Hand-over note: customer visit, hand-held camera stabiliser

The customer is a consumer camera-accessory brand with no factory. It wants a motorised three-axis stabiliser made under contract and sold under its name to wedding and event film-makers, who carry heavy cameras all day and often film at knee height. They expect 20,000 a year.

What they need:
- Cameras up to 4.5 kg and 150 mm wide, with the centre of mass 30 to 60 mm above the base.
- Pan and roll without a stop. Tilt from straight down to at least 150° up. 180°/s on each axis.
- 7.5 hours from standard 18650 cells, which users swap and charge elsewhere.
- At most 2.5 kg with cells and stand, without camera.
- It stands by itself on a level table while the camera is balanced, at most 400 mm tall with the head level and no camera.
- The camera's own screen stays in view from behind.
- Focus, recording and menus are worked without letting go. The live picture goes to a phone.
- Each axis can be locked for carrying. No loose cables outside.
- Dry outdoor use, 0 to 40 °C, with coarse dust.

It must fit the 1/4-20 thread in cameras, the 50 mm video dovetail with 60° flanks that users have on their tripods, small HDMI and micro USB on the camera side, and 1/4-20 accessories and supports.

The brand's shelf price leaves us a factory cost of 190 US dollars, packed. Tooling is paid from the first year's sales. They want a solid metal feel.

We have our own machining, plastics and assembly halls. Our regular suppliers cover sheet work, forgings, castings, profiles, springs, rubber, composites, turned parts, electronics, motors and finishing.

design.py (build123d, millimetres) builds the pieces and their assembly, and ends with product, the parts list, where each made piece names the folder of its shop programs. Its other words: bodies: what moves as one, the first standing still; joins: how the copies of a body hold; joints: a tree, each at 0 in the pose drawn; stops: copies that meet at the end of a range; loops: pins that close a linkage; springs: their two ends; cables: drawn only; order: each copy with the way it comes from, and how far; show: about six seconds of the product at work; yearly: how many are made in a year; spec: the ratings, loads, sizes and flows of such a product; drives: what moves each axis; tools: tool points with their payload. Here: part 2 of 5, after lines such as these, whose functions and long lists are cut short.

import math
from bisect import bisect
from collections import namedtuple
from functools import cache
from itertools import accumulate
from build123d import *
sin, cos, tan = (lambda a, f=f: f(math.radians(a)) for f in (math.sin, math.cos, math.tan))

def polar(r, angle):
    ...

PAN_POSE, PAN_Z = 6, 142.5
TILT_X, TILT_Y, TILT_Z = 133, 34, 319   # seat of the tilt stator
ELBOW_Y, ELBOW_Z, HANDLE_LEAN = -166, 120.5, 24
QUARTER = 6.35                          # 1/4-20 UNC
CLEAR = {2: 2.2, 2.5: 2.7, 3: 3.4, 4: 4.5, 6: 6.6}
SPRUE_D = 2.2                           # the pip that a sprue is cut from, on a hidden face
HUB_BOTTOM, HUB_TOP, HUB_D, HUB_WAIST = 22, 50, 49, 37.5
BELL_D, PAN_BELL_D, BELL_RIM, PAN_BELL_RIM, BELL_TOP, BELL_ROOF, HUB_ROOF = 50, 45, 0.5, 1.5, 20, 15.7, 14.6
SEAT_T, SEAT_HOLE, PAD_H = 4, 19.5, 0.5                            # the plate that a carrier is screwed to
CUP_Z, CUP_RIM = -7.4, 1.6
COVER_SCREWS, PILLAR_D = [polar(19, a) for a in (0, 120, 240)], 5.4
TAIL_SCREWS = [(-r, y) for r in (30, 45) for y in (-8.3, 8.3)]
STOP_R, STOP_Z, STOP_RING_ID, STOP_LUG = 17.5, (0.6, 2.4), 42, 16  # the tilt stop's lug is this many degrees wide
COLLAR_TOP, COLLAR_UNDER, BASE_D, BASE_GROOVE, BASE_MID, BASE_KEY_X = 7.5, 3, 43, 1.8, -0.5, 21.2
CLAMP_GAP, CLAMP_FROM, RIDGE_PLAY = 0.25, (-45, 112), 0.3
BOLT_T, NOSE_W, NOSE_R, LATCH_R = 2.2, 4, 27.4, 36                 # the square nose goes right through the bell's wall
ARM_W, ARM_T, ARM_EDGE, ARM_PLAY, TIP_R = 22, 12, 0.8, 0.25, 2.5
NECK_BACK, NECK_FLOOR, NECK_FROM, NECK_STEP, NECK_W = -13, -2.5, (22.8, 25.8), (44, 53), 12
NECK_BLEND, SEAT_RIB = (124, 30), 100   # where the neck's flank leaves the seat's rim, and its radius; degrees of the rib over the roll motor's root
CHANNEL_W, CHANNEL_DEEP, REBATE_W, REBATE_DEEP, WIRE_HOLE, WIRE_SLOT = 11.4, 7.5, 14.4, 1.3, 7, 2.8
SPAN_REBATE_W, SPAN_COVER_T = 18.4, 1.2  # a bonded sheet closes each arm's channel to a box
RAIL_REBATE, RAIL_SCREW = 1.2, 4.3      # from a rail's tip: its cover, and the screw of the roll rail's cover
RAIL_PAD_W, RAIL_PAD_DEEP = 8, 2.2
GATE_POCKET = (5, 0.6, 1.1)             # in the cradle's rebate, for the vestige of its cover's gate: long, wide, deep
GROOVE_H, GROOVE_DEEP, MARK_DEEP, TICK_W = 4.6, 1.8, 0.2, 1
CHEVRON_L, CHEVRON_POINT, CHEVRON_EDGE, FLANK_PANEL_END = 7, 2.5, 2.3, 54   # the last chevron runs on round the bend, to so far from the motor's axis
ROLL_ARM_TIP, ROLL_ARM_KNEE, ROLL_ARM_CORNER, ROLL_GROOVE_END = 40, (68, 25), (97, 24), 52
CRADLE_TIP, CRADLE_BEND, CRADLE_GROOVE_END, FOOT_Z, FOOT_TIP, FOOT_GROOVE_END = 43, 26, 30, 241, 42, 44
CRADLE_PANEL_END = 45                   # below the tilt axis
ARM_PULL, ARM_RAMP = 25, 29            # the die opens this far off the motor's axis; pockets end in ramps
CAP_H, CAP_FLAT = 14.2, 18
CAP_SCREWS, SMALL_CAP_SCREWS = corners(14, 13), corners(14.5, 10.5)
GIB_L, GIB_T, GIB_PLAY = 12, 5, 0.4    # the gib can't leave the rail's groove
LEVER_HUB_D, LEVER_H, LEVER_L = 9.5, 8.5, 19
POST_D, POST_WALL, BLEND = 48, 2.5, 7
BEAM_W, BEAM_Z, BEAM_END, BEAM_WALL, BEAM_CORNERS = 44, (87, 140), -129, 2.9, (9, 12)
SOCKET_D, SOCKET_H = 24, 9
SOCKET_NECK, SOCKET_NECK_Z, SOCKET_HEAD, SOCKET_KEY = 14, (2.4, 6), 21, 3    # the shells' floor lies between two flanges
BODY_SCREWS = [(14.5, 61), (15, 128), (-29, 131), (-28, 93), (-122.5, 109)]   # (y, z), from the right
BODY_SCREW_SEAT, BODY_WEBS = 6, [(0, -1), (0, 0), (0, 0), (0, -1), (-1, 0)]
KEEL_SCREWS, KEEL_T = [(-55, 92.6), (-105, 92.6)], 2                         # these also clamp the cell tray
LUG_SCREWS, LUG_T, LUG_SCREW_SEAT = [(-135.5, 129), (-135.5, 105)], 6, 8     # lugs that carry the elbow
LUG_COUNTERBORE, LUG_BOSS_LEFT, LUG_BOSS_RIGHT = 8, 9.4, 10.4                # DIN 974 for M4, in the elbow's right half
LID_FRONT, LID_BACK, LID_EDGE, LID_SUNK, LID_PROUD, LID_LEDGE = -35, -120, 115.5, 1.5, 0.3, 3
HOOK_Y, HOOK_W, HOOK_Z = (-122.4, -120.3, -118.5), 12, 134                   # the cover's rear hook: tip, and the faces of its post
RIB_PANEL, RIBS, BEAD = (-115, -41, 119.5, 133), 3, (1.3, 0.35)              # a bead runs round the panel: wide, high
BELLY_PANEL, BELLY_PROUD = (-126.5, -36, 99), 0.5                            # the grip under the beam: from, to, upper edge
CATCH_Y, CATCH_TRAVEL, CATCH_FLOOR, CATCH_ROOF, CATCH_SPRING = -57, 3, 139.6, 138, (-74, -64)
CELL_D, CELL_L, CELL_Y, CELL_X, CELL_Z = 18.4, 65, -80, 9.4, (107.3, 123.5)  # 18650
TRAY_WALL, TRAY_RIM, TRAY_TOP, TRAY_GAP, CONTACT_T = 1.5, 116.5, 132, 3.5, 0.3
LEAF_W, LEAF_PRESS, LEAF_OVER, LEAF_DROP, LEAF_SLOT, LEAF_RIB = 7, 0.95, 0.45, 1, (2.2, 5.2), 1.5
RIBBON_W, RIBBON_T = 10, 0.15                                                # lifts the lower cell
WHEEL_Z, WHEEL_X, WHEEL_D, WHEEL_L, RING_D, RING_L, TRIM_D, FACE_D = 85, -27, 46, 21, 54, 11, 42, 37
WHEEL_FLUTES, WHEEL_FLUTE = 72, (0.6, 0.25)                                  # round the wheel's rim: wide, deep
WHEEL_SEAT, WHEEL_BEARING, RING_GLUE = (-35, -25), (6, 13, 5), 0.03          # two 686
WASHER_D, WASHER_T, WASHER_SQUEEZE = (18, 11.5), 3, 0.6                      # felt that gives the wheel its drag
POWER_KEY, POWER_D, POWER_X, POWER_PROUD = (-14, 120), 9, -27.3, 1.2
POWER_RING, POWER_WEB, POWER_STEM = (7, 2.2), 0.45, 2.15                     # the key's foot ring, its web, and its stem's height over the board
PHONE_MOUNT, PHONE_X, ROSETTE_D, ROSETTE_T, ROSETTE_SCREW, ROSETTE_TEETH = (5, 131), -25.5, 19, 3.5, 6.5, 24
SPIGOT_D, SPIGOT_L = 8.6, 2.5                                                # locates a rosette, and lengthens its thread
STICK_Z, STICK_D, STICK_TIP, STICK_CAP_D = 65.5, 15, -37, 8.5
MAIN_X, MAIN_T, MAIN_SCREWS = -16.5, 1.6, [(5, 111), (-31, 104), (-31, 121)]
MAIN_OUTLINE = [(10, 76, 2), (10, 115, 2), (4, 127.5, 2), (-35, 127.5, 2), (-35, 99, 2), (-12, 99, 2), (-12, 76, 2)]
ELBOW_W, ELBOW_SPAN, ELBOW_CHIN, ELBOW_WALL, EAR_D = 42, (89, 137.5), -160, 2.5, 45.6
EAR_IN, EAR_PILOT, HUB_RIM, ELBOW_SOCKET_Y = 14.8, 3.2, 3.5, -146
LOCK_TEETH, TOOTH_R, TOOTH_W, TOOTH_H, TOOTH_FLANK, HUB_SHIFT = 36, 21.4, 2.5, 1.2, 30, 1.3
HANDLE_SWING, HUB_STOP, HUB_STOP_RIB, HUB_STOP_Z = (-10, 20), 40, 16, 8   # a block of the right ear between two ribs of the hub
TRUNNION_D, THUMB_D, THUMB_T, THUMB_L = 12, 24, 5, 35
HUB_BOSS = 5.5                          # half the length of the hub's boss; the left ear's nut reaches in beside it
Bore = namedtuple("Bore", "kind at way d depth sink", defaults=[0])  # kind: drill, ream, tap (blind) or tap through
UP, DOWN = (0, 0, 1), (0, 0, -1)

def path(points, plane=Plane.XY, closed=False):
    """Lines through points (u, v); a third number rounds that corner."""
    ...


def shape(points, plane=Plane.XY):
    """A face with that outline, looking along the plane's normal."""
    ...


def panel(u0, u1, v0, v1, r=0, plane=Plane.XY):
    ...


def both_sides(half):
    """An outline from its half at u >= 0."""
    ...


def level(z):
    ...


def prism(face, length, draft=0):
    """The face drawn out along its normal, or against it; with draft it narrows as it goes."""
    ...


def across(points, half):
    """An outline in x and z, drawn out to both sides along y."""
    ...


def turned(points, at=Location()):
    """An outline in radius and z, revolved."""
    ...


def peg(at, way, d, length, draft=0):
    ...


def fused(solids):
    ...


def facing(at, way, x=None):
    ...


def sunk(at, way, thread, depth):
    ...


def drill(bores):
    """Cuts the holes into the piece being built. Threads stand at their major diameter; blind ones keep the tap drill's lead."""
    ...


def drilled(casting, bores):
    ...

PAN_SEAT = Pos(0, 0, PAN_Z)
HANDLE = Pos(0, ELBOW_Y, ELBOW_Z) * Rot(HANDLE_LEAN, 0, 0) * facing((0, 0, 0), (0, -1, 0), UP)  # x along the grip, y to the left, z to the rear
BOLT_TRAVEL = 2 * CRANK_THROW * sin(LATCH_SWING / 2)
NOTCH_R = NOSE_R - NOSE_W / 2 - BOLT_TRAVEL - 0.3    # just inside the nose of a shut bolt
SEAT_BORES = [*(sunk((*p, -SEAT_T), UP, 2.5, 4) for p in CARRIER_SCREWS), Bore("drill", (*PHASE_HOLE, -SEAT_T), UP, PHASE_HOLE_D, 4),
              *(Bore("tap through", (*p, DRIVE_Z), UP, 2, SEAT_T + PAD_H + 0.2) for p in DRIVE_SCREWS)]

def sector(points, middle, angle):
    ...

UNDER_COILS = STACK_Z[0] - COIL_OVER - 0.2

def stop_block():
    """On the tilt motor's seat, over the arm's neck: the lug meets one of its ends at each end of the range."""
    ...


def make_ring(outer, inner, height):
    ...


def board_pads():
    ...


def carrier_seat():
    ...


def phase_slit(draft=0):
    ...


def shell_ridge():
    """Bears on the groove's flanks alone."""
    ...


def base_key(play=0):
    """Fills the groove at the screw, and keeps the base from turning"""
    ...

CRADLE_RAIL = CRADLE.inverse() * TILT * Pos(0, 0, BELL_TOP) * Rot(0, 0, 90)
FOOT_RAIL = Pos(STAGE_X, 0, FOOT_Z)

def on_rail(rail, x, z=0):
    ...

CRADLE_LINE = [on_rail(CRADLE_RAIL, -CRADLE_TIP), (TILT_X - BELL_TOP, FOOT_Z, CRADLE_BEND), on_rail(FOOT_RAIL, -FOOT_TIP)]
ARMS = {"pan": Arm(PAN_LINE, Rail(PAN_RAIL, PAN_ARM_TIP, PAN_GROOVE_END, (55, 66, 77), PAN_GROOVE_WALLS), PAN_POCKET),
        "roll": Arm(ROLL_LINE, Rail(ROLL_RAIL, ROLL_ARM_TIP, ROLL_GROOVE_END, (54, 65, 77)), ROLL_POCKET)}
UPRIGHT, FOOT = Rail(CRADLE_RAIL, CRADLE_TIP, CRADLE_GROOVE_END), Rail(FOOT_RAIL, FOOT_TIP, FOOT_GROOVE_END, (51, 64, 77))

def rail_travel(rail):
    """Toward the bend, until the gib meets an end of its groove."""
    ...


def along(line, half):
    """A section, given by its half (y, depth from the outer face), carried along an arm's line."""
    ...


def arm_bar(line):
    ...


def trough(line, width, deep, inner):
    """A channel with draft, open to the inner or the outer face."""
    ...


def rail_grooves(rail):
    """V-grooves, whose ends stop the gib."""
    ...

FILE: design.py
def rail_marks(rail):
    """The grooves; the balance scale on the inner face; the tip's round corners."""
    cuts, tip = [], rail.tip
    for k, x in enumerate(range(8 - tip, rail.end - 8, 5)):
        tick = shape([(x, ARM_T - MARK_DEEP), (x + TICK_W, ARM_T + MARK_DEEP), (x - TICK_W, ARM_T + MARK_DEEP)], Plane.XZ.offset(ARM_W / 2 - 1.5))
        cuts.append(prism(tick, -2.5 if k % 2 else -4.5))
    ahead, kept = (prism(panel(-tip - more, end, -ARM_W / 2 - more, ARM_W / 2 + more, r, level(-1)), ARM_T + 2)
                   for more, end, r in ((1, TIP_R - tip, 0), (0, 0, TIP_R)))
    return [*rail_grooves(rail), *(rail.frame * cut for cut in (*cuts, ahead - kept))]


def flank_marks(rail, onward):
    """Chevrons in both flanks; the last runs on as a sunk panel, along the line onward."""
    low, mid, high, point = CHEVRON_EDGE, ARM_T / 2, ARM_T - CHEVRON_EDGE, CHEVRON_POINT
    *short, last = rail.chevrons
    arrows = [[(x, mid, 3), (x + point, high), (x + point + CHEVRON_L, high), (x + CHEVRON_L, mid, 3), (x + point + CHEVRON_L, low), (x + point, low)]
              for x in short]
    marks = [rail.frame * across(outline, ARM_W) for outline in (*arrows, [(last, mid, 3), (last + point, high), (last + point, low)])]
    marks.append(along([*onward, on_rail(rail.frame, last + point)], [(ARM_W, low), (ARM_W, high)]))
    return fused(marks) - Solid.make_box(800, ARM_W - 4 * MARK_DEEP, 800, Plane((-400, 2 * MARK_DEEP - ARM_W / 2, -400)))


def neck_side():
    (r0, r1), (s0, s1) = NECK_FROM, NECK_STEP
    return [(-20, 0), (-20, CUP_Z), (-r0, CUP_Z), (-r1, NECK_BACK), (-s1, NECK_BACK), (-s1, NECK_BACK + ARM_T), (-s0, 0)]


def neck_blends():
    """The neck's flanks flare into the seat's rim."""
    (angle, radius), flank = NECK_BLEND, ARM_W / 2 - 0.02
    x, y = polar(BELL_D / 2 - 0.05, angle)
    knee = x - (y - flank) / tan(angle - 90)
    half = [(x, y), (knee, flank, radius), (knee - radius / 2, flank)]
    return prism(shape([*half, *((p[0], -p[1], *p[2:]) for p in half[::-1])], level(CUP_Z)), -CUP_Z)


def seat_rib():
    """Inside the roll motor's bell, where the tilt motor has its stop block"""
    top, foot = UNDER_COILS, NOTCH_R - 0.1
    return sector([(STOP_R - 0.35, 0), (STOP_R - 0.25, top), (foot - top * tan(ARM_RAMP), top), (foot, 0)], 180, SEAT_RIB)


def rail_slant(rail):
    """How far the die's pull leans along a rail, for each millimetre of depth."""
    pull = (rail.inverse() * Pos(sin(ARM_PULL), 0, cos(ARM_PULL))).position - rail.inverse().position
    return tan(math.degrees(math.atan2(-pull.X, pull.Z)) + ARM_RAMP - ARM_PULL)


def ramp(rail, x):
    """A line along the pull through the rail's section, at x on the outer face: from beyond the outer face to beyond the inner one."""
    return [on_rail(rail, x - z * rail_slant(rail), z) for z in (-1, ARM_T + 1)]


def web_at(rail, end):
    """Where the web between the rail's slack pocket and the wire channel meets the outer face."""
    return end + (CHANNEL_DEEP - 3) * rail_slant(rail)


def between_ramps(rail, x, r):
    """The part of the arm that lies between a ramp on the rail and one in the neck."""
    low, high = ramp(rail, x)
    neck = [(-r + (z - NECK_BACK) * tan(ARM_RAMP), z) for z in (NECK_BACK + ARM_T + 4, NECK_BACK - 1)]
    return across([low, high, *neck, (-200, NECK_BACK - 1)], ARM_W)


WEB_R, WEB_T = 49.3, 5.5


def cup():
    """The board's room behind the seat, drafted for the slanting die."""
    mouth = BELL_D / 2 - CUP_RIM
    return turned([(0, CUP_Z), (mouth, CUP_Z), (mouth + (CUP_Z + SEAT_T) * tan(ARM_PULL + 2), -SEAT_T), (0, -SEAT_T)])


def channel_from(rail, end):
    return web_at(rail, end) + 2.6 * math.hypot(1, rail_slant(rail))


def rail_screws(name):
    """Where a screw holds the rail's cover."""
    return [RAIL_SCREW - ROLL_ARM_TIP] if name == "roll" else []


@cache
def arm_casting(name):
    line, (rail, tip, end, *_), slack_from = ARMS[name]
    with BuildPart() as arm:
        add(arm_bar(line))
        add(across(neck_side(), ARM_W / 2))
        add([peg((0, 0, CUP_Z), UP, BELL_D, -CUP_Z), neck_blends()])
        add(cup(), mode=Mode.SUBTRACT)
        add([*board_pads(), stop_block() if name == "roll" else seat_rib()])
        # Pocket for the latch, slack pocket under the rail and the wire channel, the last two each with its cover's rebate
        pocket = prism(shape(both_sides([(NECK_W / 2, NECK_BACK), (NECK_W / 2 - 0.7, NECK_FLOOR)]), Plane.YZ.offset(-21.5)), -30)
        add(pocket & across([(-20, NECK_BACK), (-20, 0), (-WEB_R - NECK_BACK * tan(ARM_RAMP), 0), (-WEB_R, NECK_BACK)], ARM_W), mode=Mode.SUBTRACT)
        slack = lambda x: across([on_rail(rail, x - tip, -1), on_rail(rail, x - tip, ARM_T + 1), *ramp(rail, web_at(rail, end))[::-1]], ARM_W)
        rebates = [(REBATE_W, REBATE_DEEP), *[(RAIL_PAD_W, RAIL_PAD_DEEP)] * len(rail_screws(name))]
        span = between_ramps(rail, channel_from(rail, end), WEB_R + WEB_T)
        add([trough(line, CHANNEL_W, CHANNEL_DEEP, False) & slack(slack_from), *(trough(line, *size, False) & slack(RAIL_REBATE) for size in rebates)], mode=Mode.SUBTRACT)
        add([trough(line, *size, True) & span for size in ((CHANNEL_W, CHANNEL_DEEP), (SPAN_REBATE_W, REBATE_DEEP))], mode=Mode.SUBTRACT)
        add([*rail_marks(ARMS[name].rail), flank_marks(ARMS[name].rail, [(-FLANK_PANEL_END, NECK_BACK), *line[1:-1]])], mode=Mode.SUBTRACT)
    return arm.part


NECK_BORES = [*(Bore("tap through", (*p, -SEAT_T), UP, 2.5, SEAT_T + 0.5) for p in COVER_SCREWS),
              *(Bore("tap", (*p, NECK_BACK), UP, 2, 4.5) for p in TAIL_SCREWS)]


def wire_bores(name):
    """Through the two webs, square to their ramps."""
    rail, _, end, *_ = ARMS[name].rail
    slant, deep = rail_slant(rail), 5.3
    at = (rail * Pos(web_at(rail, end) - deep * slant, 0, deep)).position
    way = ((rail * Pos(1, 0, slant)).position - rail.position).normalized()
    return [Bore("drill", tuple(at), tuple(way), WIRE_HOLE, 4.2),
            Bore("drill", (-WEB_R + 4.4 * tan(ARM_RAMP), 0, NECK_BACK + 4.4), (-cos(ARM_RAMP), 0, sin(ARM_RAMP)), WIRE_HOLE, 6.5)]


def rail_bores(name):
    """For the screw of the rail's cover."""
    places = [ARMS[name].rail.frame * Pos(x, 0, RAIL_PAD_DEEP) for x in rail_screws(name)]
    return [Bore("tap", tuple(at.position), tuple((at * Pos(0, 0, 1)).position - at.position), 2, 4) for at in places]


BOLT_SLOT = (-NOSE_R - NOSE_W / 2 - 0.2, BOLT_TRAVEL - NOSE_R + NOSE_W / 2 + 0.2, -NOSE_W / 2 - 0.05, NOSE_W / 2 + 0.05, 1)


def make_arm(name):
    with BuildPart() as arm:
        add(arm_casting(name))
        add([carrier_seat(), phase_slit()], mode=Mode.SUBTRACT)
        add(prism(panel(*BOLT_SLOT, level(0.5)), NECK_FLOOR - 1), mode=Mode.SUBTRACT)
        drill(SEAT_BORES + NECK_BORES + wire_bores(name) + rail_bores(name))
    return arm.part


def make_pan_arm():
    return make_arm("pan")


def make_roll_arm():
    return make_arm("roll")


def span_line(name):
    """The stretch of an arm's line that its channel's cover spans."""
    line, (rail, _, end, *_), _ = ARMS[name]
    x, r = channel_from(rail, end) - (ARM_T - REBATE_DEEP) * rail_slant(rail) + 0.3, WEB_R + WEB_T + 0.3 - (ARM_T - REBATE_DEEP) * tan(ARM_RAMP)
    return [(-r, NECK_BACK), *line[1:-1], on_rail(rail, x)]


SPAN_COVER_W = SPAN_REBATE_W - 0.4


def channel_cover(name):
    with BuildPart() as cover:
        add(along(span_line(name), [(SPAN_COVER_W / 2, ARM_T - REBATE_DEEP + t) for t in (0, SPAN_COVER_T)]))
    return cover.part


def make_pan_channel_cover():
    return channel_cover("pan")


def make_roll_channel_cover():
    return channel_cover("roll")


COVER_SECTION = [(REBATE_W / 2 - 0.2, 0.1), (REBATE_W / 2 - 0.3, REBATE_DEEP)]


def wire_slot(start, end):
    """The wires from the clamp's middle run in it as the rail slides."""
    return prism(panel(start, end - 3, -WIRE_SLOT / 2, WIRE_SLOT / 2, WIRE_SLOT / 2 - 0.05, level(REBATE_DEEP + 0.1)), -REBATE_DEEP - 0.1, -2)


def rail_cover_bores(name):
    return [sunk((x, 0, COVER_SECTION[0][1]), UP, 2, RAIL_PAD_DEEP) for x in rail_screws(name)]


@cache
def rail_cover_moulding(name):
    """Keeps the slack loop in its pocket."""
    _, (rail, tip, end, *_), slack_from = ARMS[name]
    with BuildPart() as cover:
        add(along([(web_at(rail, end) - REBATE_DEEP * rail_slant(rail) - 0.3, 0), (RAIL_REBATE + 0.2 - tip, 0)], COVER_SECTION))
        if rail_screws(name):
            pad = panel(RAIL_REBATE + 0.5 - tip, slack_from - tip, 0.5 - RAIL_PAD_W / 2, RAIL_PAD_W / 2 - 0.5, 1, level(REBATE_DEEP))
            add(prism(pad, RAIL_PAD_DEEP - REBATE_DEEP, 3))
        add(wire_slot(-rail_travel(ARMS[name].rail)[1] - WIRE_SLOT / 2, end), mode=Mode.SUBTRACT)
    return cover.part


def make_pan_rail_cover():
    return rail_cover_moulding("pan")


def make_roll_rail_cover():
    return drilled(rail_cover_moulding("roll"), rail_cover_bores("roll"))


def cradle_pocket(short=0):
    return [on_rail(CRADLE_RAIL, TIP_R + short - CRADLE_TIP), CRADLE_LINE[1], on_rail(FOOT_RAIL, TIP_R + short - FOOT_TIP)]


# The middle of the cradle's bend, on its outer face; z points inward
CRADLE_CORNER = Pos(TILT_X - BELL_TOP - CRADLE_BEND, 0, FOOT_Z + CRADLE_BEND) * Rot(0, -45, 0) * Pos(0, 0, -CRADLE_BEND)


def make_cradle():
    long, wide, deep = GATE_POCKET
    with BuildPart() as cradle:
        add(arm_bar(CRADLE_LINE))
        add([trough(cradle_pocket(), *size, False) for size in ((CHANNEL_W, CHANNEL_DEEP), (REBATE_W, REBATE_DEEP))], mode=Mode.SUBTRACT)
        add(CRADLE_CORNER * prism(panel(-long / 2, long / 2, CHANNEL_W / 2, REBATE_W / 2 + wide, 0.5, level(deep)), -deep - 0.5, -3), mode=Mode.SUBTRACT)
        add([*rail_marks(UPRIGHT), *rail_marks(FOOT), flank_marks(FOOT, [on_rail(CRADLE_RAIL, CRADLE_PANEL_END), CRADLE_LINE[1]])], mode=Mode.SUBTRACT)
    return cradle.part


def make_cradle_cover():
    with BuildPart() as cover:
        add(along(cradle_pocket(0.2), COVER_SECTION))
        add([CRADLE_RAIL * wire_slot(-CRADLE_TIP, CRADLE_GROOVE_END), FOOT_RAIL * wire_slot(-FOOT_TIP, FOOT_GROOVE_END)], mode=Mode.SUBTRACT)
    return cover.part


# ---- Clamps: a cap bridges the rail. A lever screw presses a gib on the lower flank of the rail's groove, which wedges the rail down and against the far wall
GIB_BACK, TUNNEL_H = ARM_W / 2 + GIB_T, ARM_T + ARM_PLAY
CAPS = {"small": (PAN_BELL_D - 0.6, SMALL_CAP_SCREWS), "large": (BELL_D - 0.7, CAP_SCREWS)}
CAP_TUNNEL = [(ARM_W / 2 + ARM_PLAY + 0.2, 0), (ARM_W / 2 + ARM_PLAY, TUNNEL_H), (-ARM_W / 2, TUNNEL_H), (-ARM_W / 2 - 0.15, 0)]


@cache
def cap_casting(name):
    d, screws = CAPS[name]
    with BuildPart() as cap:
        add(turned([(0, 0), (d / 2, 0), (d / 2 - 0.25, CAP_H - 0.6), (d / 2 - 0.85, CAP_H), (0, CAP_H)]))
        add(prism(shape(both_sides([(CAP_FLAT, 0), (CAP_FLAT - 0.25, CAP_H - 0.6), (CAP_FLAT - 0.85, CAP_H)]), Plane.YZ.offset(-d)), 2 * d),
            mode=Mode.INTERSECT)
        add(across(CAP_TUNNEL, d), mode=Mode.SUBTRACT)
        for side in (1, -1):  # the gib's pocket, and its twin that evens the wall
            x0, x1 = sorted((side * 9, side * (GIB_BACK + GIB_PLAY)))
            add(prism(panel(x0, x1, -GIB_L / 2 - 0.3, GIB_L / 2 + 0.3), TUNNEL_H, 1), mode=Mode.SUBTRACT)
        add([peg((*p, 0), UP, CLEAR[2.5] + 0.25, CAP_H, 0.5) for p in screws], mode=Mode.SUBTRACT)
    return cap.part


def cap_bores(name):
    d, screws = CAPS[name]
    return [*(sunk((*p, CAP_H), DOWN, 2.5, 3) for p in screws), Bore("tap through", (d / 2, 0, ARM_T / 2), (-1, 0, 0), 4, round(d / 2 - GIB_BACK + 0.3, 1))]


def make_small_cap():
    return drilled(cap_casting("small"), cap_bores("small"))


def make_cap():
    return drilled(cap_casting("large"), cap_bores("large"))


def gib_section():
    face, mid = ARM_W / 2, ARM_T / 2
    nose = GROOVE_DEEP - 0.4
    return [(GIB_BACK, 0.2), (GIB_BACK, TUNNEL_H), (face + 0.6, TUNNEL_H), (face + 0.6, mid + GROOVE_H / 2 + 0.2),
            (face - nose, mid + GROOVE_H / 2 - nose - 0.4),
            (face - nose, mid - GROOVE_H / 2 + nose), (face + 0.6, mid - GROOVE_H / 2 - 0.6), (face + 0.6, 0.2)]


def make_gib():
    with BuildPart() as gib:
        add(across(gib_section(), GIB_L / 2))
    return gib.part


LEVER_BORES = [Bore("tap through", (0, 0, LEVER_H), DOWN, 4, LEVER_H + 0.5)]


@cache
def lever_casting():
    with BuildPart() as lever:
        add(turned([(1.5, 0), (LEVER_HUB_D / 2 - 0.3, 0), (LEVER_HUB_D / 2, LEVER_H), (1.5, LEVER_H)]))
        add(prism(shape([(2.5, 3.2), (2.5, -3.2), (LEVER_L, -1.2, 0.8), (LEVER_L, 1.2, 0.8)], level(LEVER_H)), 1.5 - LEVER_H, 1.5))
    return lever.part


def make_clamp_lever():
    return drilled(lever_casting(), LEVER_BORES)


# ---- Body. Both shells are drawn as the right one; the left one is its mirror with its own bosses.
SIDE = Plane.YZ
LEFTWARD, RIGHTWARD = (-1, 0, 0), (1, 0, 0)
POST_SOCKET = Pos(0, 0, HUB_TOP)
ELBOW_SOCKET = Pos(0, ELBOW_SOCKET_Y, ELBOW_SPAN[0] - 2.5)
STICK = facing((0, 0, STICK_Z), (0, -1, 0), RIGHTWARD)
WHEEL = facing((WHEEL_X, 0, WHEEL_Z), LEFTWARD, UP)


def socket_outline():
    """The flanges' inner faces lean only by the shells' draft, so a load doesn't wedge the shells apart."""
    neck, (low, high), head = SOCKET_NECK / 2, SOCKET_NECK_Z, SOCKET_HEAD / 2
    return [(SOCKET_D / 2, 0), (SOCKET_D / 2, low - 0.6), (neck, low), (neck, high), (head, high + 0.4), (head, SOCKET_H)]


SOCKET_KEY_AT = (-SOCKET_NECK / 2, 0, sum(SOCKET_NECK_Z) / 2)
SOCKET_BORES = [Bore("drill", SOCKET_KEY_AT, RIGHTWARD, SOCKET_KEY, 2.4)]


def make_socket():
    with BuildPart() as socket:
        add(turned([(QUARTER / 2, 0), *socket_outline(), (QUARTER / 2, SOCKET_H)]))  # 1/4-20 tripod socket
        drill(SOCKET_BORES)
    return socket.part


def socket_seat():
    _, (rim, low), *neck, (head, high), _ = socket_outline()
    return turned([(0, -1), (rim + 0.15, -1), (rim + 0.15, low - 0.018), *neck, (head + 0.2, high + 0.023), (head + 0.2, SOCKET_H + 1.2), (0, SOCKET_H + 2.5)])


def socket_key():
    """A peg of the left half, which keeps the socket from turning"""
    return Pos(-0.5, 0, 0) * peg(SOCKET_KEY_AT, RIGHTWARD, SOCKET_KEY - 0.1, 2.6, 1.5)


def bar(width, span, radii, inset, y0, y1, *crown):
    """A rounded section along y, with draft to both sides from the middle plane; crown rounds the lower ridge."""
    w, (z0, z1), (r0, r1) = width / 2 - inset, span, radii
    half = [(0, z0 + inset, *crown), (w + 0.3, z0 + inset + 0.6, r0 - inset), (w - 0.5, z1 - inset - 0.8, r1 - inset), (0, z1 - inset)]
    return prism(shape(both_sides(half), Plane.XZ.offset(-y0)), y0 - y1)


def beam(inset, y0=0, y1=BEAM_END):
    return bar(BEAM_W, BEAM_Z, BEAM_CORNERS, inset, y0, y1)


def ridge(y, ahead, draft=0.7):
    """All that lies behind y (or ahead of it), ending in a face with draft to both sides."""
    back = 30 * tan(draft) * ahead
    return prism(shape(both_sides([(0, y), (30, y + back), (30, y + 80 * ahead), (0, y + 80 * ahead)])), 160)


def lid_outline(inset):
    low = LID_EDGE + inset
    return [(LID_FRONT - inset + 0.5, 150), (LID_FRONT - inset - 0.4, low, 12.5 - inset), (LID_BACK + inset + 1.5, low, 8 - inset),
            (LID_BACK + inset - 0.5, 132, 14 + inset), (LID_BACK + inset - 13, 150)]


def right_half(solid):
    return solid & Solid.make_box(60, 400, 400, Plane((0, -300, -50)))


@cache
def body_skin():
    rim = POST_D / 2
    post = turned([(0, HUB_TOP + 0.1), (rim - 0.8, HUB_TOP + 0.9), (rim, HUB_TOP + 1.8), (rim, 160), (0, 160)], Rot(0, 0, 180))
    with BuildPart() as skin:
        add(post)
        add(bar(BEAM_W, BEAM_Z, BEAM_CORNERS, 0, 0, BEAM_END, 40))
        fillet([e for e in skin.edges() if all(abs(math.hypot(p.X, p.Y) - rim) < 0.01 and BEAM_Z[0] - 1 < p.Z < BEAM_Z[1] + 1 and p.Y < -5
                                               for p in e.positions([0, 0.5, 1]))], BLEND)
        y0, y1, edge = BELLY_PANEL
        belly = shape([(y0, BEAM_Z[0] - 5), (y1, BEAM_Z[0] - 5), (y1, edge, 7), (y0, edge, 3)], SIDE)
        add(bar(BEAM_W, BEAM_Z, BEAM_CORNERS, -BELLY_PROUD, 0, BEAM_END, 40) & prism(belly, 30, 1))
        add(turned([(0, 18), (12, 18), (11.3, 23.6), (10.2, 24.8), (0, 26.3)], STICK * Rot(0, 0, 180)))
        add(ridge(BEAM_END, -1, -0.7), mode=Mode.SUBTRACT)
    return right_half(skin.part)


def wire_port():
    """For the handle's wires"""
    return peg((0, BEAM_END + 6, ELBOW_Z - 2), (0, -1, 0), 8, 8)


def clamp_gap():
    y, z = CLAMP_FROM
    return prism(panel(y, POST_D, z, PAN_Z + 10, 0, SIDE.offset(-1)), 1 + CLAMP_GAP)

@cache
def body_half():
    inner = POST_D / 2 - POST_WALL
    with BuildPart() as half:
        add(body_skin())
        add(turned([(0, HUB_TOP + 6.2), (inner, HUB_TOP + 7), *((r, PAN_Z + z) for r, z in shell_ridge()),
                    (POST_D / 2 + 10, PAN_Z + COLLAR_UNDER - 1.5), (POST_D / 2 + 10, 170), (0, 170)], Rot(0, 0, 180)), mode=Mode.SUBTRACT)
        add(beam(BEAM_WALL, 0, BEAM_END) - ridge(BEAM_END + BEAM_WALL, -1, -1), mode=Mode.SUBTRACT)
        add(POST_SOCKET * Rot(0, 0, 180) * socket_seat(), mode=Mode.SUBTRACT)
        add(STICK * Rot(0, 0, 180) * stick_seat(), mode=Mode.SUBTRACT)
        # Battery opening, with the ledge that its cover lies on
        add(prism(shape(lid_outline(0), SIDE.offset(24)), -24, 0.7) - beam(LID_SUNK), mode=Mode.SUBTRACT)
        add(prism(shape(lid_outline(LID_LEDGE), SIDE.offset(24)), -24, 0.7), mode=Mode.SUBTRACT)
        for y, z in LUG_SCREWS:
            add(prism(shape([(BEAM_END + 1.5, z - 6), (y - 5.5, z - 5, 4), (y - 5.5, z + 5, 4), (BEAM_END + 1.5, z + 5.5)], SIDE), LUG_T / 2, 2))
            add(peg((0, y, z), RIGHTWARD, 4.2, LUG_T), mode=Mode.SUBTRACT)
        add([wire_port(), clamp_gap()], mode=Mode.SUBTRACT)
    return half.part


def boss(x, at, d, web, length):
    """Along x, with a web to the wall that lies toward web."""
    (y0, y1), (z0, z1) = (sorted((c, c + 8 * w)) for c, w in zip(at, web))
    return prism(panel(y0 - d / 2, y1 + d / 2, z0 - d / 2, z1 + d / 2, d / 2 - 0.05, SIDE.offset(x)), length,
                 -1) if any(web) else peg((x, *at), RIGHTWARD, d, length, -1)


BOSS_FACES = [*((CLAMP_GAP * (y > CLAMP_FROM[0] and z > CLAMP_FROM[1]), (y, z)) for y, z in BODY_SCREWS), *((KEEL_T / 2, p) for p in KEEL_SCREWS)]


def body_bosses(d):
    starts = [(x, p, web) for (x, p), web in zip(BOSS_FACES, [*BODY_WEBS, *[(0, -1)] * len(KEEL_SCREWS)])]
    inside = turned([(0, HUB_TOP + 3), (POST_D / 2 - 1, HUB_TOP + 3), (POST_D / 2 - 1, PAN_Z), (0, PAN_Z)], Rot(0, 0, 180)) + beam(1)
    return [boss(x, p, d, web, 23) & inside for x, p, web in starts]


RIGHT_BORES = [*(Bore("drill", (x, *p), RIGHTWARD, CLEAR[2.5], 6.5 - x) for x, p in BOSS_FACES),
               sunk((POST_D / 2, 0, PAN_Z + BASE_MID), LEFTWARD, 2.5, 5)]
LEFT_BORES = [*(Bore("tap", (-x, *p), LEFTWARD, 2.5, 7 - x) for x, p in BOSS_FACES),
              *(Bore("tap", (MAIN_X, *p), LEFTWARD, 2, 3) for p in MAIN_SCREWS)]
PHONE_BORES = [Bore("tap through", (PHONE_X, PHONE_MOUNT[0], PHONE_MOUNT[1] + s * ROSETTE_SCREW), RIGHTWARD, 2, 5.2) for s in (1, -1)]


@cache
def right_shell_casting():
    with BuildPart() as shell:
        add(body_half())
        add(body_bosses(7.4))
        add(PAN_SEAT * base_key(0.15), mode=Mode.SUBTRACT)
        add([peg((BODY_SCREW_SEAT, *p), RIGHTWARD, 4.9, 20, -1) for p in BODY_SCREWS + KEEL_SCREWS], mode=Mode.SUBTRACT)
    return shell.part


def make_right_shell():
    return drilled(right_shell_casting(), RIGHT_BORES)


def spigot_seat(at):
    return peg(at, RIGHTWARD, SPIGOT_D + 0.3, SPIGOT_L + 0.3, 1)


@cache
def left_shell_casting():
    post = turned([(0, HUB_TOP), (POST_D / 2 - POST_WALL, HUB_TOP), (POST_D / 2 - POST_WALL, PAN_Z + 4), (0, PAN_Z + 4)]) + beam(BEAM_WALL)
    along_x = lambda y, z: facing((0, y, z), LEFTWARD, UP)
    face, lip, out = -WHEEL_X - 0.7, -WHEEL_SEAT[0] - 0.3, WASHER_SEAT - WHEEL_X
    with BuildPart() as shell:
        add(body_half().mirror(Plane.YZ))
        add([right.mirror(Plane.YZ) for right in body_bosses(5.6)])
        bosses = [turned([(0, 2), (23.3, 2), (23, 14, 14), (20.4, 22, 8), (20.2, face), (9.4, face), (9, out), (0, out)], along_x(0, WHEEL_Z)),
                  turned([(0, 15), (7.7, 15), (7.2, -POWER_X - 0.8), (6.4, -POWER_X), (0, -POWER_X)], along_x(*POWER_KEY)),
                  turned([(0, 12), (11.3, 12), (10.8, 1.5 - PHONE_X), (ROSETTE_D / 2 + 0.2, 1.5 - PHONE_X), (ROSETTE_D / 2 + 0.1, -PHONE_X), (0, -PHONE_X)],
                         along_x(*PHONE_MOUNT))]
        add([outer - post for outer in bosses])
        add(peg((MAIN_X - POWER_RING[1], *POWER_KEY), LEFTWARD, 2 * POWER_RING[0] + 0.6, 2.6, -2))  # seat of the power key's ring
        add(turned([(0, 4), (19.8, 4), (19.4, 14), (17.4, face - 2.5), (0, face - 2.5)], along_x(0, WHEEL_Z)), mode=Mode.SUBTRACT)
        add(turned([(0, 0), (6.2, 0), (6.2, face - 2.5), (6, lip), (5.4, lip), (5.4, lip + 0.7), (5.8, out), (0, out)], along_x(0, WHEEL_Z)),
            mode=Mode.SUBTRACT)
        add(turned([(0, 12), (6, 12), (5.75, -POWER_X - 2.8), (POWER_D / 2 + 0.2, -POWER_X - 2.8), (POWER_D / 2 + 0.2, 30), (0, 30)], along_x(*POWER_KEY)),
            mode=Mode.SUBTRACT)
        add(spigot_seat((PHONE_X, *PHONE_MOUNT)), mode=Mode.SUBTRACT)
        add([peg((MAIN_X, *p), LEFTWARD, 4.8, 4.8, -2) for p in MAIN_SCREWS] + [POST_SOCKET * socket_key()])
    return shell.part


def make_left_shell():
    with BuildPart() as shell:
        add(left_shell_casting())
        add(peg((WHEEL_SEAT[0], 0, WHEEL_Z), RIGHTWARD, WHEEL_BEARING[1] + RING_GLUE, 12), mode=Mode.SUBTRACT)
        drill(LEFT_BORES + PHONE_BORES)
    return shell.part


def make_main_board():
    """Its x is the product's y, and its y the product's z."""
    with BuildPart() as board:
        extrude(shape(MAIN_OUTLINE), MAIN_T)
        with Locations(*MAIN_SCREWS):
            Cylinder(CLEAR[2] / 2, 2 * MAIN_T + 1, mode=Mode.SUBTRACT)
    return board.part


# ---- Battery cover, its catch, and the cells
def rib_panel(more=0):
    y0, y1, z0, z1 = RIB_PANEL
    return panel(y0 - more, y1 + more, z0 - more, z1 + more, (z1 - z0) / 2 + more - 0.1, SIDE.offset(-30))


def lid_plan():
    return prism(shape(lid_outline(0.5), SIDE.offset(-30)), 60)


def cover_hook():
    """Lies under the opening's rear ledge until the cover's front has been swung up."""
    (tip, back, front), ledge = HOOK_Y, BEAM_Z[1] - BEAM_WALL
    side = [(tip, HOOK_Z), (front - 0.1, HOOK_Z), (front, ledge + 1.6), (back, ledge + 1.6), (back, ledge - 0.4), (tip, HOOK_Z + 0.8)]
    return prism(shape(side, SIDE.offset(-HOOK_W / 2)), HOOK_W)


def make_battery_cover():
    y0, y1, z0, z1 = RIB_PANEL
    step = (z1 - z0 - 2) / RIBS
    ribs = [prism(panel(y0 + 2 + abs(k - 1), y1 - 2 - abs(k - 1), z0 + 1.5 + k * step, z0 + 0.5 + (k + 1) * step, 1.2, SIDE.offset(-30)), 60)
            for k in range(RIBS)]
    with BuildPart() as cover:
        add(beam(-LID_PROUD) & lid_plan())
        add(beam(-LID_PROUD - BEAD[1]) & prism(rib_panel(BEAD[0]), 60))
        add(beam(LID_SUNK), mode=Mode.SUBTRACT)
        add(prism(rib_panel(), 60).cut(*ribs) - beam(0.35), mode=Mode.SUBTRACT)
        add(cover_hook())
        add(prism(panel(-7.5, 7.5, CATCH_SPRING[0] - 8, CATCH_Y + 14, 2, level(CATCH_ROOF)), 1.2))
        for x in (-CELL_X, CELL_X):  # ribs that keep the cells down
            add(prism(panel(x - 0.7, x + 0.7, CELL_Y - 26, CELL_Y + 26, 0, level(BEAM_Z[1] - 1.2)), CELL_Z[1] + CELL_D / 2 + 0.1 - BEAM_Z[1] + 1.2, 1))
        add(prism(panel(-6.3, 6.3, CATCH_Y - 10.3 - CATCH_TRAVEL, CATCH_Y + 10.3, 3, level(CATCH_FLOOR)), 2), mode=Mode.SUBTRACT)
        add(prism(panel(-2.7, 2.7, CATCH_Y - 2.5 - CATCH_TRAVEL, CATCH_Y + 2.5, 0, level(CATCH_ROOF - 1)), 4), mode=Mode.SUBTRACT)
        add(prism(panel(-1.3, 1.3, CATCH_SPRING[0] - 1.8, CATCH_SPRING[0], 0, level(CATCH_ROOF)), -2.6))  # the spring's post
    return cover.part


def make_catch_button():
    with BuildPart() as button:
        add(prism(panel(-6, 6, CATCH_Y - 10, CATCH_Y + 10, 2.8, level(CATCH_FLOOR)), 1.6, 10))
        add([prism(panel(-4, 4, y - 0.7, y + 0.7, 0, level(CATCH_FLOOR + 1.6)), 0.6, 15) for y in (CATCH_Y - 5, CATCH_Y - 2, CATCH_Y + 1, CATCH_Y + 4)])
        add(prism(panel(-2.5, 2.5, CATCH_Y - 2.5, CATCH_Y + 2.5, 0, level(CATCH_FLOOR)), CATCH_ROOF - CATCH_FLOOR - 0.2))
    return button.part


def make_catch_bolt():
    """Its tongue goes 2 under the opening's ledge; the lead-in starts well behind the ledge's edge"""
    top, tip, lead = CATCH_ROOF - 0.2, LID_FRONT - LID_LEDGE + 2, 3.2
    side = [(CATCH_SPRING[0] - 8, top - 4.1), (tip - lead - 3, top - 4.1), (tip - lead - 2, top - 2 - lead), (tip - lead, top - 2 - lead),
            (tip, top - 2), (tip, top - 1), (tip - 3.5, top - 1), (tip - 3.5, top), (CATCH_SPRING[0] - 8, top)]
    with BuildPart() as bolt:
        add(prism(shape(side, SIDE.offset(-5)), 10))
        add(prism(panel(-4, 4, CATCH_SPRING[0] - 7.5, tip + 1, 1, level(top)), -5.5, 1.5), mode=Mode.INTERSECT)
        add(prism(panel(-1.5, 1.5, CATCH_SPRING[0] - 2 - 0.2, CATCH_SPRING[1], 0, level(top)), -2.8), mode=Mode.SUBTRACT)
    return bolt.part


CELL_PLACES = [(-CELL_X, CELL_Z[1]), (0, CELL_Z[0]), (CELL_X, CELL_Z[1])]
TRAY_HALF = CELL_L / 2 + TRAY_GAP
CONTACT_ENDS = [Pos(0, CELL_Y, TRAY_TOP) * Rot(0, 0, a) * Pos(-TRAY_HALF, 0, 0) for a in (90, -90)]  # x points at the cells
CONTACT_SCREW = -3.2
TRAY_BORES = [Bore("drill", (KEEL_T / 2, *p), LEFTWARD, CLEAR[2.5], KEEL_T + 0.5) for p in KEEL_SCREWS]


def troughs(more, y0, y1):
    r = CELL_X + more
    lower = across([(-r, CELL_Z[0]), (r, CELL_Z[0]), (r + 0.5, TRAY_TOP + 1), (-r - 0.5, TRAY_TOP + 1)], (y1 - y0) / 2)
    return (Pos(0, (y0 + y1) / 2, 0) * lower).fuse(*(peg((x, y0, z), (0, 1, 0), 2 * r, y1 - y0) for x, z in CELL_PLACES))


@cache
def tray_moulding():
    y0, y1 = CELL_Y - TRAY_HALF, CELL_Y + TRAY_HALF
    plan = panel(-17.6, 17.6, y0 - 1.9, y1 + 1.9, 0, level(TRAY_RIM))
    gap = prism(panel(-25, 25, y0, y1, 0, level(TRAY_TOP)), -40, 0.6)
    with BuildPart() as bay:
        add((troughs(0, y0 - 1, y1 + 1) + Solid.make_box(50, 90, 20, Plane((-25, y0 - 5, TRAY_RIM)))) & gap)
        low_edges = bay.edges().filter_by_position(Axis.Z, 0, TRAY_RIM + 0.1)
        fillet([e for e in low_edges if abs(e.center().Y - CELL_Y) > TRAY_HALF - 1], TRAY_WALL / 2)   # at the foot of each end wall
    with BuildPart() as tray:
        add(troughs(TRAY_WALL, y0 - 3, y1 + 3) & prism(plan, -25, 0.7))
        fillet(tray.edges().filter_by(Axis.Y).filter_by_position(Axis.Z, CELL_Z[0] + 1, TRAY_RIM - 1), TRAY_WALL / 2)   # under the upper troughs
        add(prism(plan, TRAY_TOP - TRAY_RIM, 0.7))
        add([end * peg((CONTACT_SCREW, y, 0), DOWN, 5, TRAY_TOP - TRAY_RIM, -1) for end in CONTACT_ENDS for y in (CELL_X, -CELL_X)])
        add(bay.part, mode=Mode.SUBTRACT)
        low = CELL_Z[0] - CELL_X - 0.3 - TRAY_TOP
        add([end * across([(-0.5, -1.5), (0.28, -1.5), (0.55, low), (-0.5, low)], 1.5) for end in CONTACT_ENDS])  # backs the long leaf
        stops = [prism(panel(-0.5, TRAY_GAP - LEAF_OVER, y - LEAF_RIB / 2, y + LEAF_RIB / 2, 0, level(z - TRAY_TOP)), low + TRAY_TOP - z, -0.5)
                 for y, z in CELL_PLACES]
        add([(end * stop) & troughs(TRAY_WALL - 0.3, y0 - 3, y1 + 3) for end in CONTACT_ENDS for stop in stops])
        add([end * prism(panel(-1.4, -0.2, CELL_X / 2 - 0.4, CELL_X / 2 + 0.4), 1, 1) for end in CONTACT_ENDS])  # keeps terminal and bridge apart
        add([end * peg((CONTACT_SCREW, y, 0), DOWN, 1.8, 8, 0.6) for end in CONTACT_ENDS for y in (CELL_X, -CELL_X)], mode=Mode.SUBTRACT)
        add([prism(panel(-KEEL_T / 2 - 0.04, KEEL_T / 2 + 0.04, y - 5, y + 5, 0, level(CELL_Z[0] - CELL_X - 0.8)), -7.1, 0.6) for y, _ in KEEL_SCREWS])
    return tray.part


def make_cell_tray():
    return drilled(tray_moulding(), TRAY_BORES)


def ribbon():
    """Bonded to the right wall of the lower trough. It runs under the lower cell, and its free end comes up beside the left one."""
    r, (low, high) = CELL_X - RIBBON_T / 2, CELL_Z
    line = [(r, low + 6), (r, low - r, r), (-r, low - r, r), (-r, high - r, 0.3), (-CELL_X - r, high - r, r - 0.3), (-CELL_X - r, high + 5)]
    return along(line, [(RIBBON_W / 2, -RIBBON_T / 2), (RIBBON_W / 2, RIBBON_T / 2)])


# The middle line of each contact leaf, from its root on the tray's end wall
CONTACT_R, CONTACT_BACK, CONTACT_EDGE, LEAF_KNEE = 0.9, -6.5, LEAF_W / 2 + 0.6, 11
LEAF_TIP = TRAY_GAP + LEAF_PRESS - CONTACT_T / 2 + 0.1
leaf_crown = lambda z: [(LEAF_TIP, z - LEAF_DROP - TRAY_TOP, CONTACT_R), (LEAF_TIP - 1.4, z - LEAF_DROP - TRAY_TOP - 2.5)]
SHORT_LEAF = [(-0.6, CONTACT_T / 2), (0.5, CONTACT_T / 2, CONTACT_R), *leaf_crown(CELL_Z[1])]
LONG_LEAF = [(-0.6, CONTACT_T / 2), (0.6, CONTACT_T / 2, CONTACT_R), (0.6, CELL_Z[0] - LEAF_DROP - TRAY_TOP + LEAF_KNEE, CONTACT_R), *leaf_crown(CELL_Z[0])]
TERMINAL_LEAVES, BRIDGE_LEAVES = [(CELL_X, SHORT_LEAF)], [(-CELL_X, SHORT_LEAF), (0, LONG_LEAF)]


def leaf(line):
    """Slotted from its tip, into two crowns."""
    (wide, long), middle = LEAF_SLOT, Wire(path(line, Plane.XZ))
    slot = prism(panel(0, 2 * TRAY_GAP, -wide / 2, wide / 2, 0, level(middle.position_at(1 - long / middle.length).Z)), -long)
    return along(line, [(LEAF_W / 2, -CONTACT_T / 2), (LEAF_W / 2, CONTACT_T / 2)]) - slot


def contact(leaves):
    ys = [y for y, _ in leaves]
    with BuildPart() as strip:
        add(prism(panel(CONTACT_BACK, -0.6, min(ys) - CONTACT_EDGE, max(ys) + CONTACT_EDGE, 0.6), CONTACT_T))
        add([Pos(0, y, 0) * leaf(line) for y, line in leaves])
        with Locations((CONTACT_SCREW, ys[0])):
            Cylinder(1.2, 2, mode=Mode.SUBTRACT)
    return strip.part


def make_cell_terminal():
    return contact(TERMINAL_LEAVES)


def make_cell_bridge():
    return contact(BRIDGE_LEAVES)


# ---- Focus wheel: z runs outward from the marking ring's inner edge
WHEEL_HUB, WHEEL_FLAT, WHEEL_FLOOR = WHEEL_X - WHEEL_SEAT[0], 12.5, WHEEL_L - 1.2
WHEEL_WEB = WHEEL_FLOOR - 2.2
WASHER_SEAT = WHEEL_WEB - WASHER_T + WASHER_SQUEEZE
WHEEL_SHAFT_END, WHEEL_FLAT_X, WHEEL_HEAD = 16, 2.4, (WHEEL_X - WHEEL_SEAT[1] - 4.5, WHEEL_X - WHEEL_SEAT[1])


def wheel_key(play):
    d = WHEEL_BEARING[0] + play
    return peg((0, 0, WHEEL_SHAFT_END + 0.2), DOWN, d, WHEEL_SHAFT_END - WHEEL_HUB + 1.2,
               -0.6) - Solid.make_box(3, 8, 6, Plane((WHEEL_FLAT_X + play / 2, -4, WHEEL_FLAT + play)))


def make_focus_wheel():
    r = WHEEL_D / 2
    with BuildPart() as wheel:
        add(turned([(0, WHEEL_HUB), (4, WHEEL_HUB), (4.3, WHEEL_WEB - 2.3), (5.5, WHEEL_WEB), (r - 3.4, WHEEL_WEB, 1),
                    (r - 2.6, 5), (r - 1.2, 5), (r - 1.1, RING_L), (r, RING_L),
                    (r - 0.2, WHEEL_L, 1.2), (TRIM_D / 2 + 0.05, WHEEL_L), (TRIM_D / 2 + 0.05, WHEEL_FLOOR), (3.4, WHEEL_FLOOR),
                    (3.3, WHEEL_SHAFT_END + 1.5), (0, WHEEL_SHAFT_END + 1.5)]))
        add([wheel_key(0.06), peg((0, 0, WHEEL_SHAFT_END), UP, CLEAR[3], 2)], mode=Mode.SUBTRACT)
        wide, deep = WHEEL_FLUTE
        flute = prism(shape([(r - deep, 0), (r + deep, wide), (r + deep, -wide)], Plane((0, 0, RING_L + 0.8), x_dir=(1, 0, 0), z_dir=(-0.02, 0, 1))), WHEEL_L - RING_L)
        with PolarLocations(0, WHEEL_FLUTES):
            add(flute, mode=Mode.SUBTRACT)
    return wheel.part


def make_friction_washer():
    """Greased felt, squeezed by a fifth between the shell's boss and the wheel: about 20 N mm"""
    return make_ring(*WASHER_D, WASHER_T)


def make_marking_ring():
    r, seat = RING_D / 2, WHEEL_D / 2 - 1.1
    with BuildPart() as ring:
        add(turned([(r, 0), (r - 0.3, 4, 6), (r - 2.2, RING_L, 0.8), (seat + 0.02, RING_L), (seat + 0.02, RING_L - 2.8),
                    (r - 3.6, RING_L - 2.8), (r - 2.2, 4), (r - 2, 0)]))
    return ring.part


def trim_outline():
    return [(TRIM_D / 2 - 1.5, WHEEL_L + 2), (TRIM_D / 2, WHEEL_L + 0.5), (TRIM_D / 2, WHEEL_FLOOR)]


def make_trim_ring():
    with BuildPart() as ring:
        add(turned([*trim_outline(), (FACE_D / 2 + 0.05, WHEEL_FLOOR), (FACE_D / 2 + 0.05, WHEEL_L + 2)]))
    return ring.part


def make_wheel_face():
    with BuildPart() as face:
        add(turned([(0, WHEEL_FLOOR + 1.3), (FACE_D / 2 - 2, WHEEL_FLOOR + 1.2), (FACE_D / 2 - 1.9, WHEEL_FLOOR), (FACE_D / 2 - 0.15, WHEEL_FLOOR),
                    (FACE_D / 2 - 0.2, WHEEL_L + 2), (FACE_D / 4, WHEEL_L + 2.6, 100), (0, WHEEL_L + 2.6)]))
        add(peg((0, 0, WHEEL_FLOOR), UP, SPRUE_D, 2, -3))   # the sprue's pip, over the screw's well
        add(turned([(1.8, WHEEL_L + 3), (2.1, WHEEL_L + 2.1), (3, WHEEL_L + 2.1), (3.3, WHEEL_L + 3)], Pos(-9, 6.5, 0)), mode=Mode.SUBTRACT)  # finger mark
    return face.part


def wheel_shaft_outline():
    r = WHEEL_BEARING[0] / 2
    return [(r - 0.3, WHEEL_SHAFT_END), (r, WHEEL_SHAFT_END - 0.3), (r, WHEEL_HEAD[1]), (4, WHEEL_HEAD[1]), (4, WHEEL_HEAD[0])]


WHEEL_SHAFT_BORES = [Bore("tap", (0, 0, WHEEL_SHAFT_END), DOWN, 3, 6)]


def make_wheel_shaft():
    with BuildPart() as shaft:
        add(turned([(0, WHEEL_SHAFT_END), *wheel_shaft_outline(), (0, WHEEL_HEAD[0])]))
        add(Solid.make_box(3, 8, 6, Plane((WHEEL_FLAT_X, -4, WHEEL_FLAT))), mode=Mode.SUBTRACT)
        drill(WHEEL_SHAFT_BORES)
    return shaft.part


# ---- Keys and mounts on the post
def make_power_key():
    """Silicone. Its ring is held between the main board and the shell, and a thin conical web rolls as the stem presses the switch."""
    r, top, (foot, ring), web = POWER_D / 2, MAIN_X - POWER_X + POWER_PROUD, POWER_RING, POWER_WEB
    with BuildPart() as key:
        add(turned([(0, POWER_STEM), (2, POWER_STEM), (2.3, 3.3), (r - web, 3.3), (foot - 1.3, 1.1), (foot - 1.25, 0), (foot, 0), (foot - 0.05, ring),
                    (foot - 0.75, ring), (foot - 1.3 + web, 1.25), (r, 3.45), (r - 0.1, top, 0.6),
                    (3.3, top), (3.1, top - 0.4), (2.7, top - 0.4), (2.5, top), (0, top)]))
    return key.part


ROSETTE_BORES = [Bore("tap through", (0, 0, ROSETTE_T), DOWN, QUARTER, ROSETTE_T + SPIGOT_L + 0.5),
                 *(sunk((s * ROSETTE_SCREW, 0, ROSETTE_T - 0.6), DOWN, 2, ROSETTE_T) for s in (1, -1))]


@cache
def rosette_casting():
    r = ROSETTE_D / 2
    with BuildPart() as rosette:
        add(turned([(2.4, -SPIGOT_L), (SPIGOT_D / 2 - 0.05, -SPIGOT_L), (SPIGOT_D / 2, 0), (r, 0), (r - 0.1, ROSETTE_T), (2.4, ROSETTE_T), (2.3, 0)]))
        tooth = prism(shape([(0, ROSETTE_T - 0.6), (0.8, ROSETTE_T + 0.1), (-0.8, ROSETTE_T + 0.1)], Plane.YZ.offset(r - 2.2)), 3)
        add([Rot(0, 0, (k + 0.5) * 360 / ROSETTE_TEETH) * tooth for k in range(ROSETTE_TEETH) if k % 12 not in (0, 11)], mode=Mode.SUBTRACT)
        add([peg((s * ROSETTE_SCREW, 0, ROSETTE_T - 0.6), UP, 4.8, 1) for s in (1, -1)], mode=Mode.SUBTRACT)
        add([peg((0, s * ROSETTE_SCREW, ROSETTE_T), DOWN, 2.6, 2.3, 2) for s in (1, -1)], mode=Mode.SUBTRACT)
    return rosette.part


def make_rosette():
    return drilled(rosette_casting(), ROSETTE_BORES)  # 1/4-20 accessory mount


def stick_barrel():  # the joystick's waist, which the shells clamp
    r = STICK_D / 2
    return [(r + 1.6, 17.5), (r, 19.5), (r, 23.6), (r + 1, 25.4)]


def stick_seat():
    return turned([(0, 14), (STICK_D / 2 + 2.4, 16.5), *stick_barrel()[1:], (STICK_D / 2 + 1.9, 27), (0, 28)])


def make_stick_cap():
    top = -STICK_TIP
    with BuildPart() as cap:
        add(turned([(0, top - 1.6), (1.25, top - 1.6), (1.25, top - 6), (2.3, top - 6), (2.5, top - 3.2), (STICK_CAP_D / 2, top - 2.6),
                    (STICK_CAP_D / 2 - 0.2, top, 0.6), (2.3, top), (0, top - 0.4)]))
        add([peg((*polar(STICK_CAP_D / 2, a), top - 1.8), UP, 1, 2) for a in range(0, 360, 30)], mode=Mode.SUBTRACT)
    return cap.part


# ---- Elbow: two halves, whose ears carry the handle's hub
ELBOW = facing((0, ELBOW_Y, ELBOW_Z), RIGHTWARD, UP)
HUB = Rot(90, 0, 0)                     # in the handle's frame: z along the hinge, to the right
EAR_OUT, HUB_FACES = ELBOW_W / 2 + 0.5, (0.2 - EAR_IN, EAR_IN - HUB_SHIFT)
EAR_FACE = EAR_OUT - 0.6


def lock_teeth(play=0):
    """Round the left ear's pilot; with play, the notches that they lie in."""
    high = TOOTH_H + play
    tip = TOOTH_W / 2 - high * tan(TOOTH_FLANK)
    root = EAR_D / 2 - HUB_RIM - 0.4
    tooth = prism(shape(both_sides([(TOOTH_W / 2, -EAR_IN), (tip, high - EAR_IN)]), SIDE.offset(root)), TOOTH_R + play - root)
    return [Rot(0, 0, k * 360 / LOCK_TEETH) * tooth for k in range(LOCK_TEETH)]


def hub_stop(start, end, inner, outer, root, tip):
    """A block between two angles about the hinge, with draft from its root to its tip."""
    plan = shape([polar(inner, start), polar(outer, start), polar(outer, (start + end) / 2), polar(outer, end), polar(inner, end)], level(HUB_STOP_Z))
    return prism(plan, root - HUB_STOP_Z, -2) + prism(plan, tip - HUB_STOP_Z, 2)


def block(inset):
    return bar(ELBOW_W, ELBOW_SPAN, (8, 9), inset, BEAM_END + 1, ELBOW_CHIN - 1)


def elbow_room():
    floor = across(both_sides([(0, ELBOW_SPAN[0] + 3.8), (30, ELBOW_SPAN[0] + 5), (30, 0), (0, 0)]), 200)
    return block(ELBOW_WALL) - ridge(ELBOW_CHIN + ELBOW_WALL, -1, -1) - floor


def hub_recess():
    """Leans 3 degrees, as the die's halves shut on each other here."""
    return turned([(0, -1), (EAR_D / 2 + 1.15, -1), (EAR_D / 2 + 0.3, EAR_IN), (0, EAR_IN)], ELBOW)


def elbow_half(boss_d):
    r, pilot = EAR_D / 2, EAR_D / 2 - HUB_RIM - 0.1
    with BuildPart() as half:
        add(block(0))
        add([ridge(BEAM_END, 1, -0.7), ridge(ELBOW_CHIN, -1, -1)], mode=Mode.SUBTRACT)
        add(elbow_room(), mode=Mode.SUBTRACT)
        add(turned([(0, 0.4), (SOCKET_D / 2 + 1.4, 1), (SOCKET_D / 2 + 1.8, 3.6), (0, 3.6)], ELBOW_SOCKET * Rot(0, 0, 180)))
        add(ELBOW_SOCKET * Rot(0, 0, 180) * socket_seat(), mode=Mode.SUBTRACT)
        add(hub_recess(), mode=Mode.SUBTRACT)
        add(turned([(0, EAR_IN), (pilot - 2, EAR_IN), (pilot - 1.8, EAR_IN - EAR_PILOT), (pilot - 0.1, EAR_IN - EAR_PILOT), (pilot, EAR_IN), (r, EAR_IN),
                    (r - 0.15, EAR_OUT - 1.2), (r - 1.3, EAR_OUT), (0, EAR_OUT)], ELBOW))
        add(turned([(0, EAR_IN), (r + 0.3, EAR_IN), (r + 0.6, EAR_OUT), (0, EAR_OUT)], ELBOW) & (block(1) - ridge(ELBOW_CHIN + 1, -1, -1)))
        add(turned([(0, EAR_FACE), (15.6, EAR_FACE), (16.4, EAR_OUT + 0.1), (18.2, EAR_OUT + 0.1), (18.5, EAR_OUT - 0.4), (18.9, EAR_OUT - 0.4),
                    (19.2, EAR_OUT + 0.1), (19.2, 25), (0, 25)], ELBOW), mode=Mode.SUBTRACT)
        add([boss(LUG_T / 2, p, boss_d, web, 17) & block(1) for p, web in zip(LUG_SCREWS, ((0, 1), (0, 0)))])
    return right_half(half.part)


RIGHT_ELBOW_BORES = [*(Bore("drill", (LUG_T / 2, *p), RIGHTWARD, CLEAR[4], 5.5) for p in LUG_SCREWS),
                     Bore("drill", (EAR_FACE, ELBOW_Y, ELBOW_Z), LEFTWARD, TRUNNION_D, 7)]
LEFT_ELBOW_BORES = [*(Bore("tap", (-LUG_T / 2, *p), LEFTWARD, 4, 10.5) for p in LUG_SCREWS),
                    Bore("tap through", (-HUB_BOSS - 0.6, ELBOW_Y, ELBOW_Z), LEFTWARD, 6, 12.5),
                    *(Bore("tap", (-EAR_FACE, ELBOW_Y + s * ROSETTE_SCREW, ELBOW_Z), RIGHTWARD, 2, 4) for s in (1, -1))]


@cache
def right_elbow_casting():
    with BuildPart() as half:
        add(elbow_half(LUG_BOSS_RIGHT))
        add(HANDLE * HUB * hub_stop(180 - HUB_STOP / 2, 180 + HUB_STOP / 2, 13.5, 18.3, EAR_IN, HUB_STOP_Z - 2))
        add([peg((LUG_SCREW_SEAT, *p), RIGHTWARD, LUG_COUNTERBORE, 16, -0.8) for p in LUG_SCREWS], mode=Mode.SUBTRACT)
    return half.part


@cache
def left_elbow_casting():
    with BuildPart() as half:
        add(elbow_half(LUG_BOSS_LEFT).mirror(Plane.YZ))
        add([*(HANDLE * HUB * tooth for tooth in lock_teeth()), ELBOW_SOCKET * socket_key()])
        add(peg((-EAR_IN, ELBOW_Y, ELBOW_Z), RIGHTWARD, 12.4, EAR_IN - HUB_BOSS - 0.6, 2))
        add([spigot_seat((-EAR_FACE, ELBOW_Y, ELBOW_Z)), peg((-HUB_BOSS, ELBOW_Y, ELBOW_Z), LEFTWARD, 4.6, 9.5, 1.5)], mode=Mode.SUBTRACT)
        add([peg((-LUG_T / 2, *p), LEFTWARD, 3, 11, 1) for p in LUG_SCREWS], mode=Mode.SUBTRACT)  # cored lead for the tap drill
    return half.part


def make_right_elbow():
    return drilled(right_elbow_casting(), RIGHT_ELBOW_BORES)


def make_left_elbow():
    return drilled(left_elbow_casting(), LEFT_ELBOW_BORES)


# ---- Handle
def section(x, half, z0, z1, fullness, mid, slope, side):
    """Half an outline across the handle, from its seam up or down: a superellipse that leans in by the draft."""
    high, power = ((z1 - mid, fullness[0]), (z0 - mid, fullness[1]))[side < 0]
    lean = min(slope * abs(high), 0.6 * half)
    turns = [k * math.pi / 400 for k in range(401)]
    rise = [abs(math.sin(t)) ** (2 / power) if 0 < k < 400 else 0 for k, t in enumerate(turns)]
    fine = [Vector(x, (half - lean * r) * math.copysign(abs(math.cos(t)) ** (2 / power), math.cos(t)), mid + high * r) for t, r in zip(turns, rise)]
    run = [0, *accumulate((b - a).length for a, b in zip(fine, fine[1:]))]
    spots = [(bisect(run, s := run[-1] * k / 12) - 1, s) for k in range(1, 12)]
    points = [fine[0], *(fine[i] + (fine[i + 1] - fine[i]) * ((s - run[i]) / (run[i + 1] - run[i])) for i, s in spots), fine[-1]]
    ways = [Vector(0, -lean, way * high).normalized() * (run[-1] / 12) for way in (1, -1)]
    return Wire([Edge.make_spline(points, ways, parameters=list(range(13)), scale=False), Edge.make_line((x, -half, mid), (x, half, mid))])
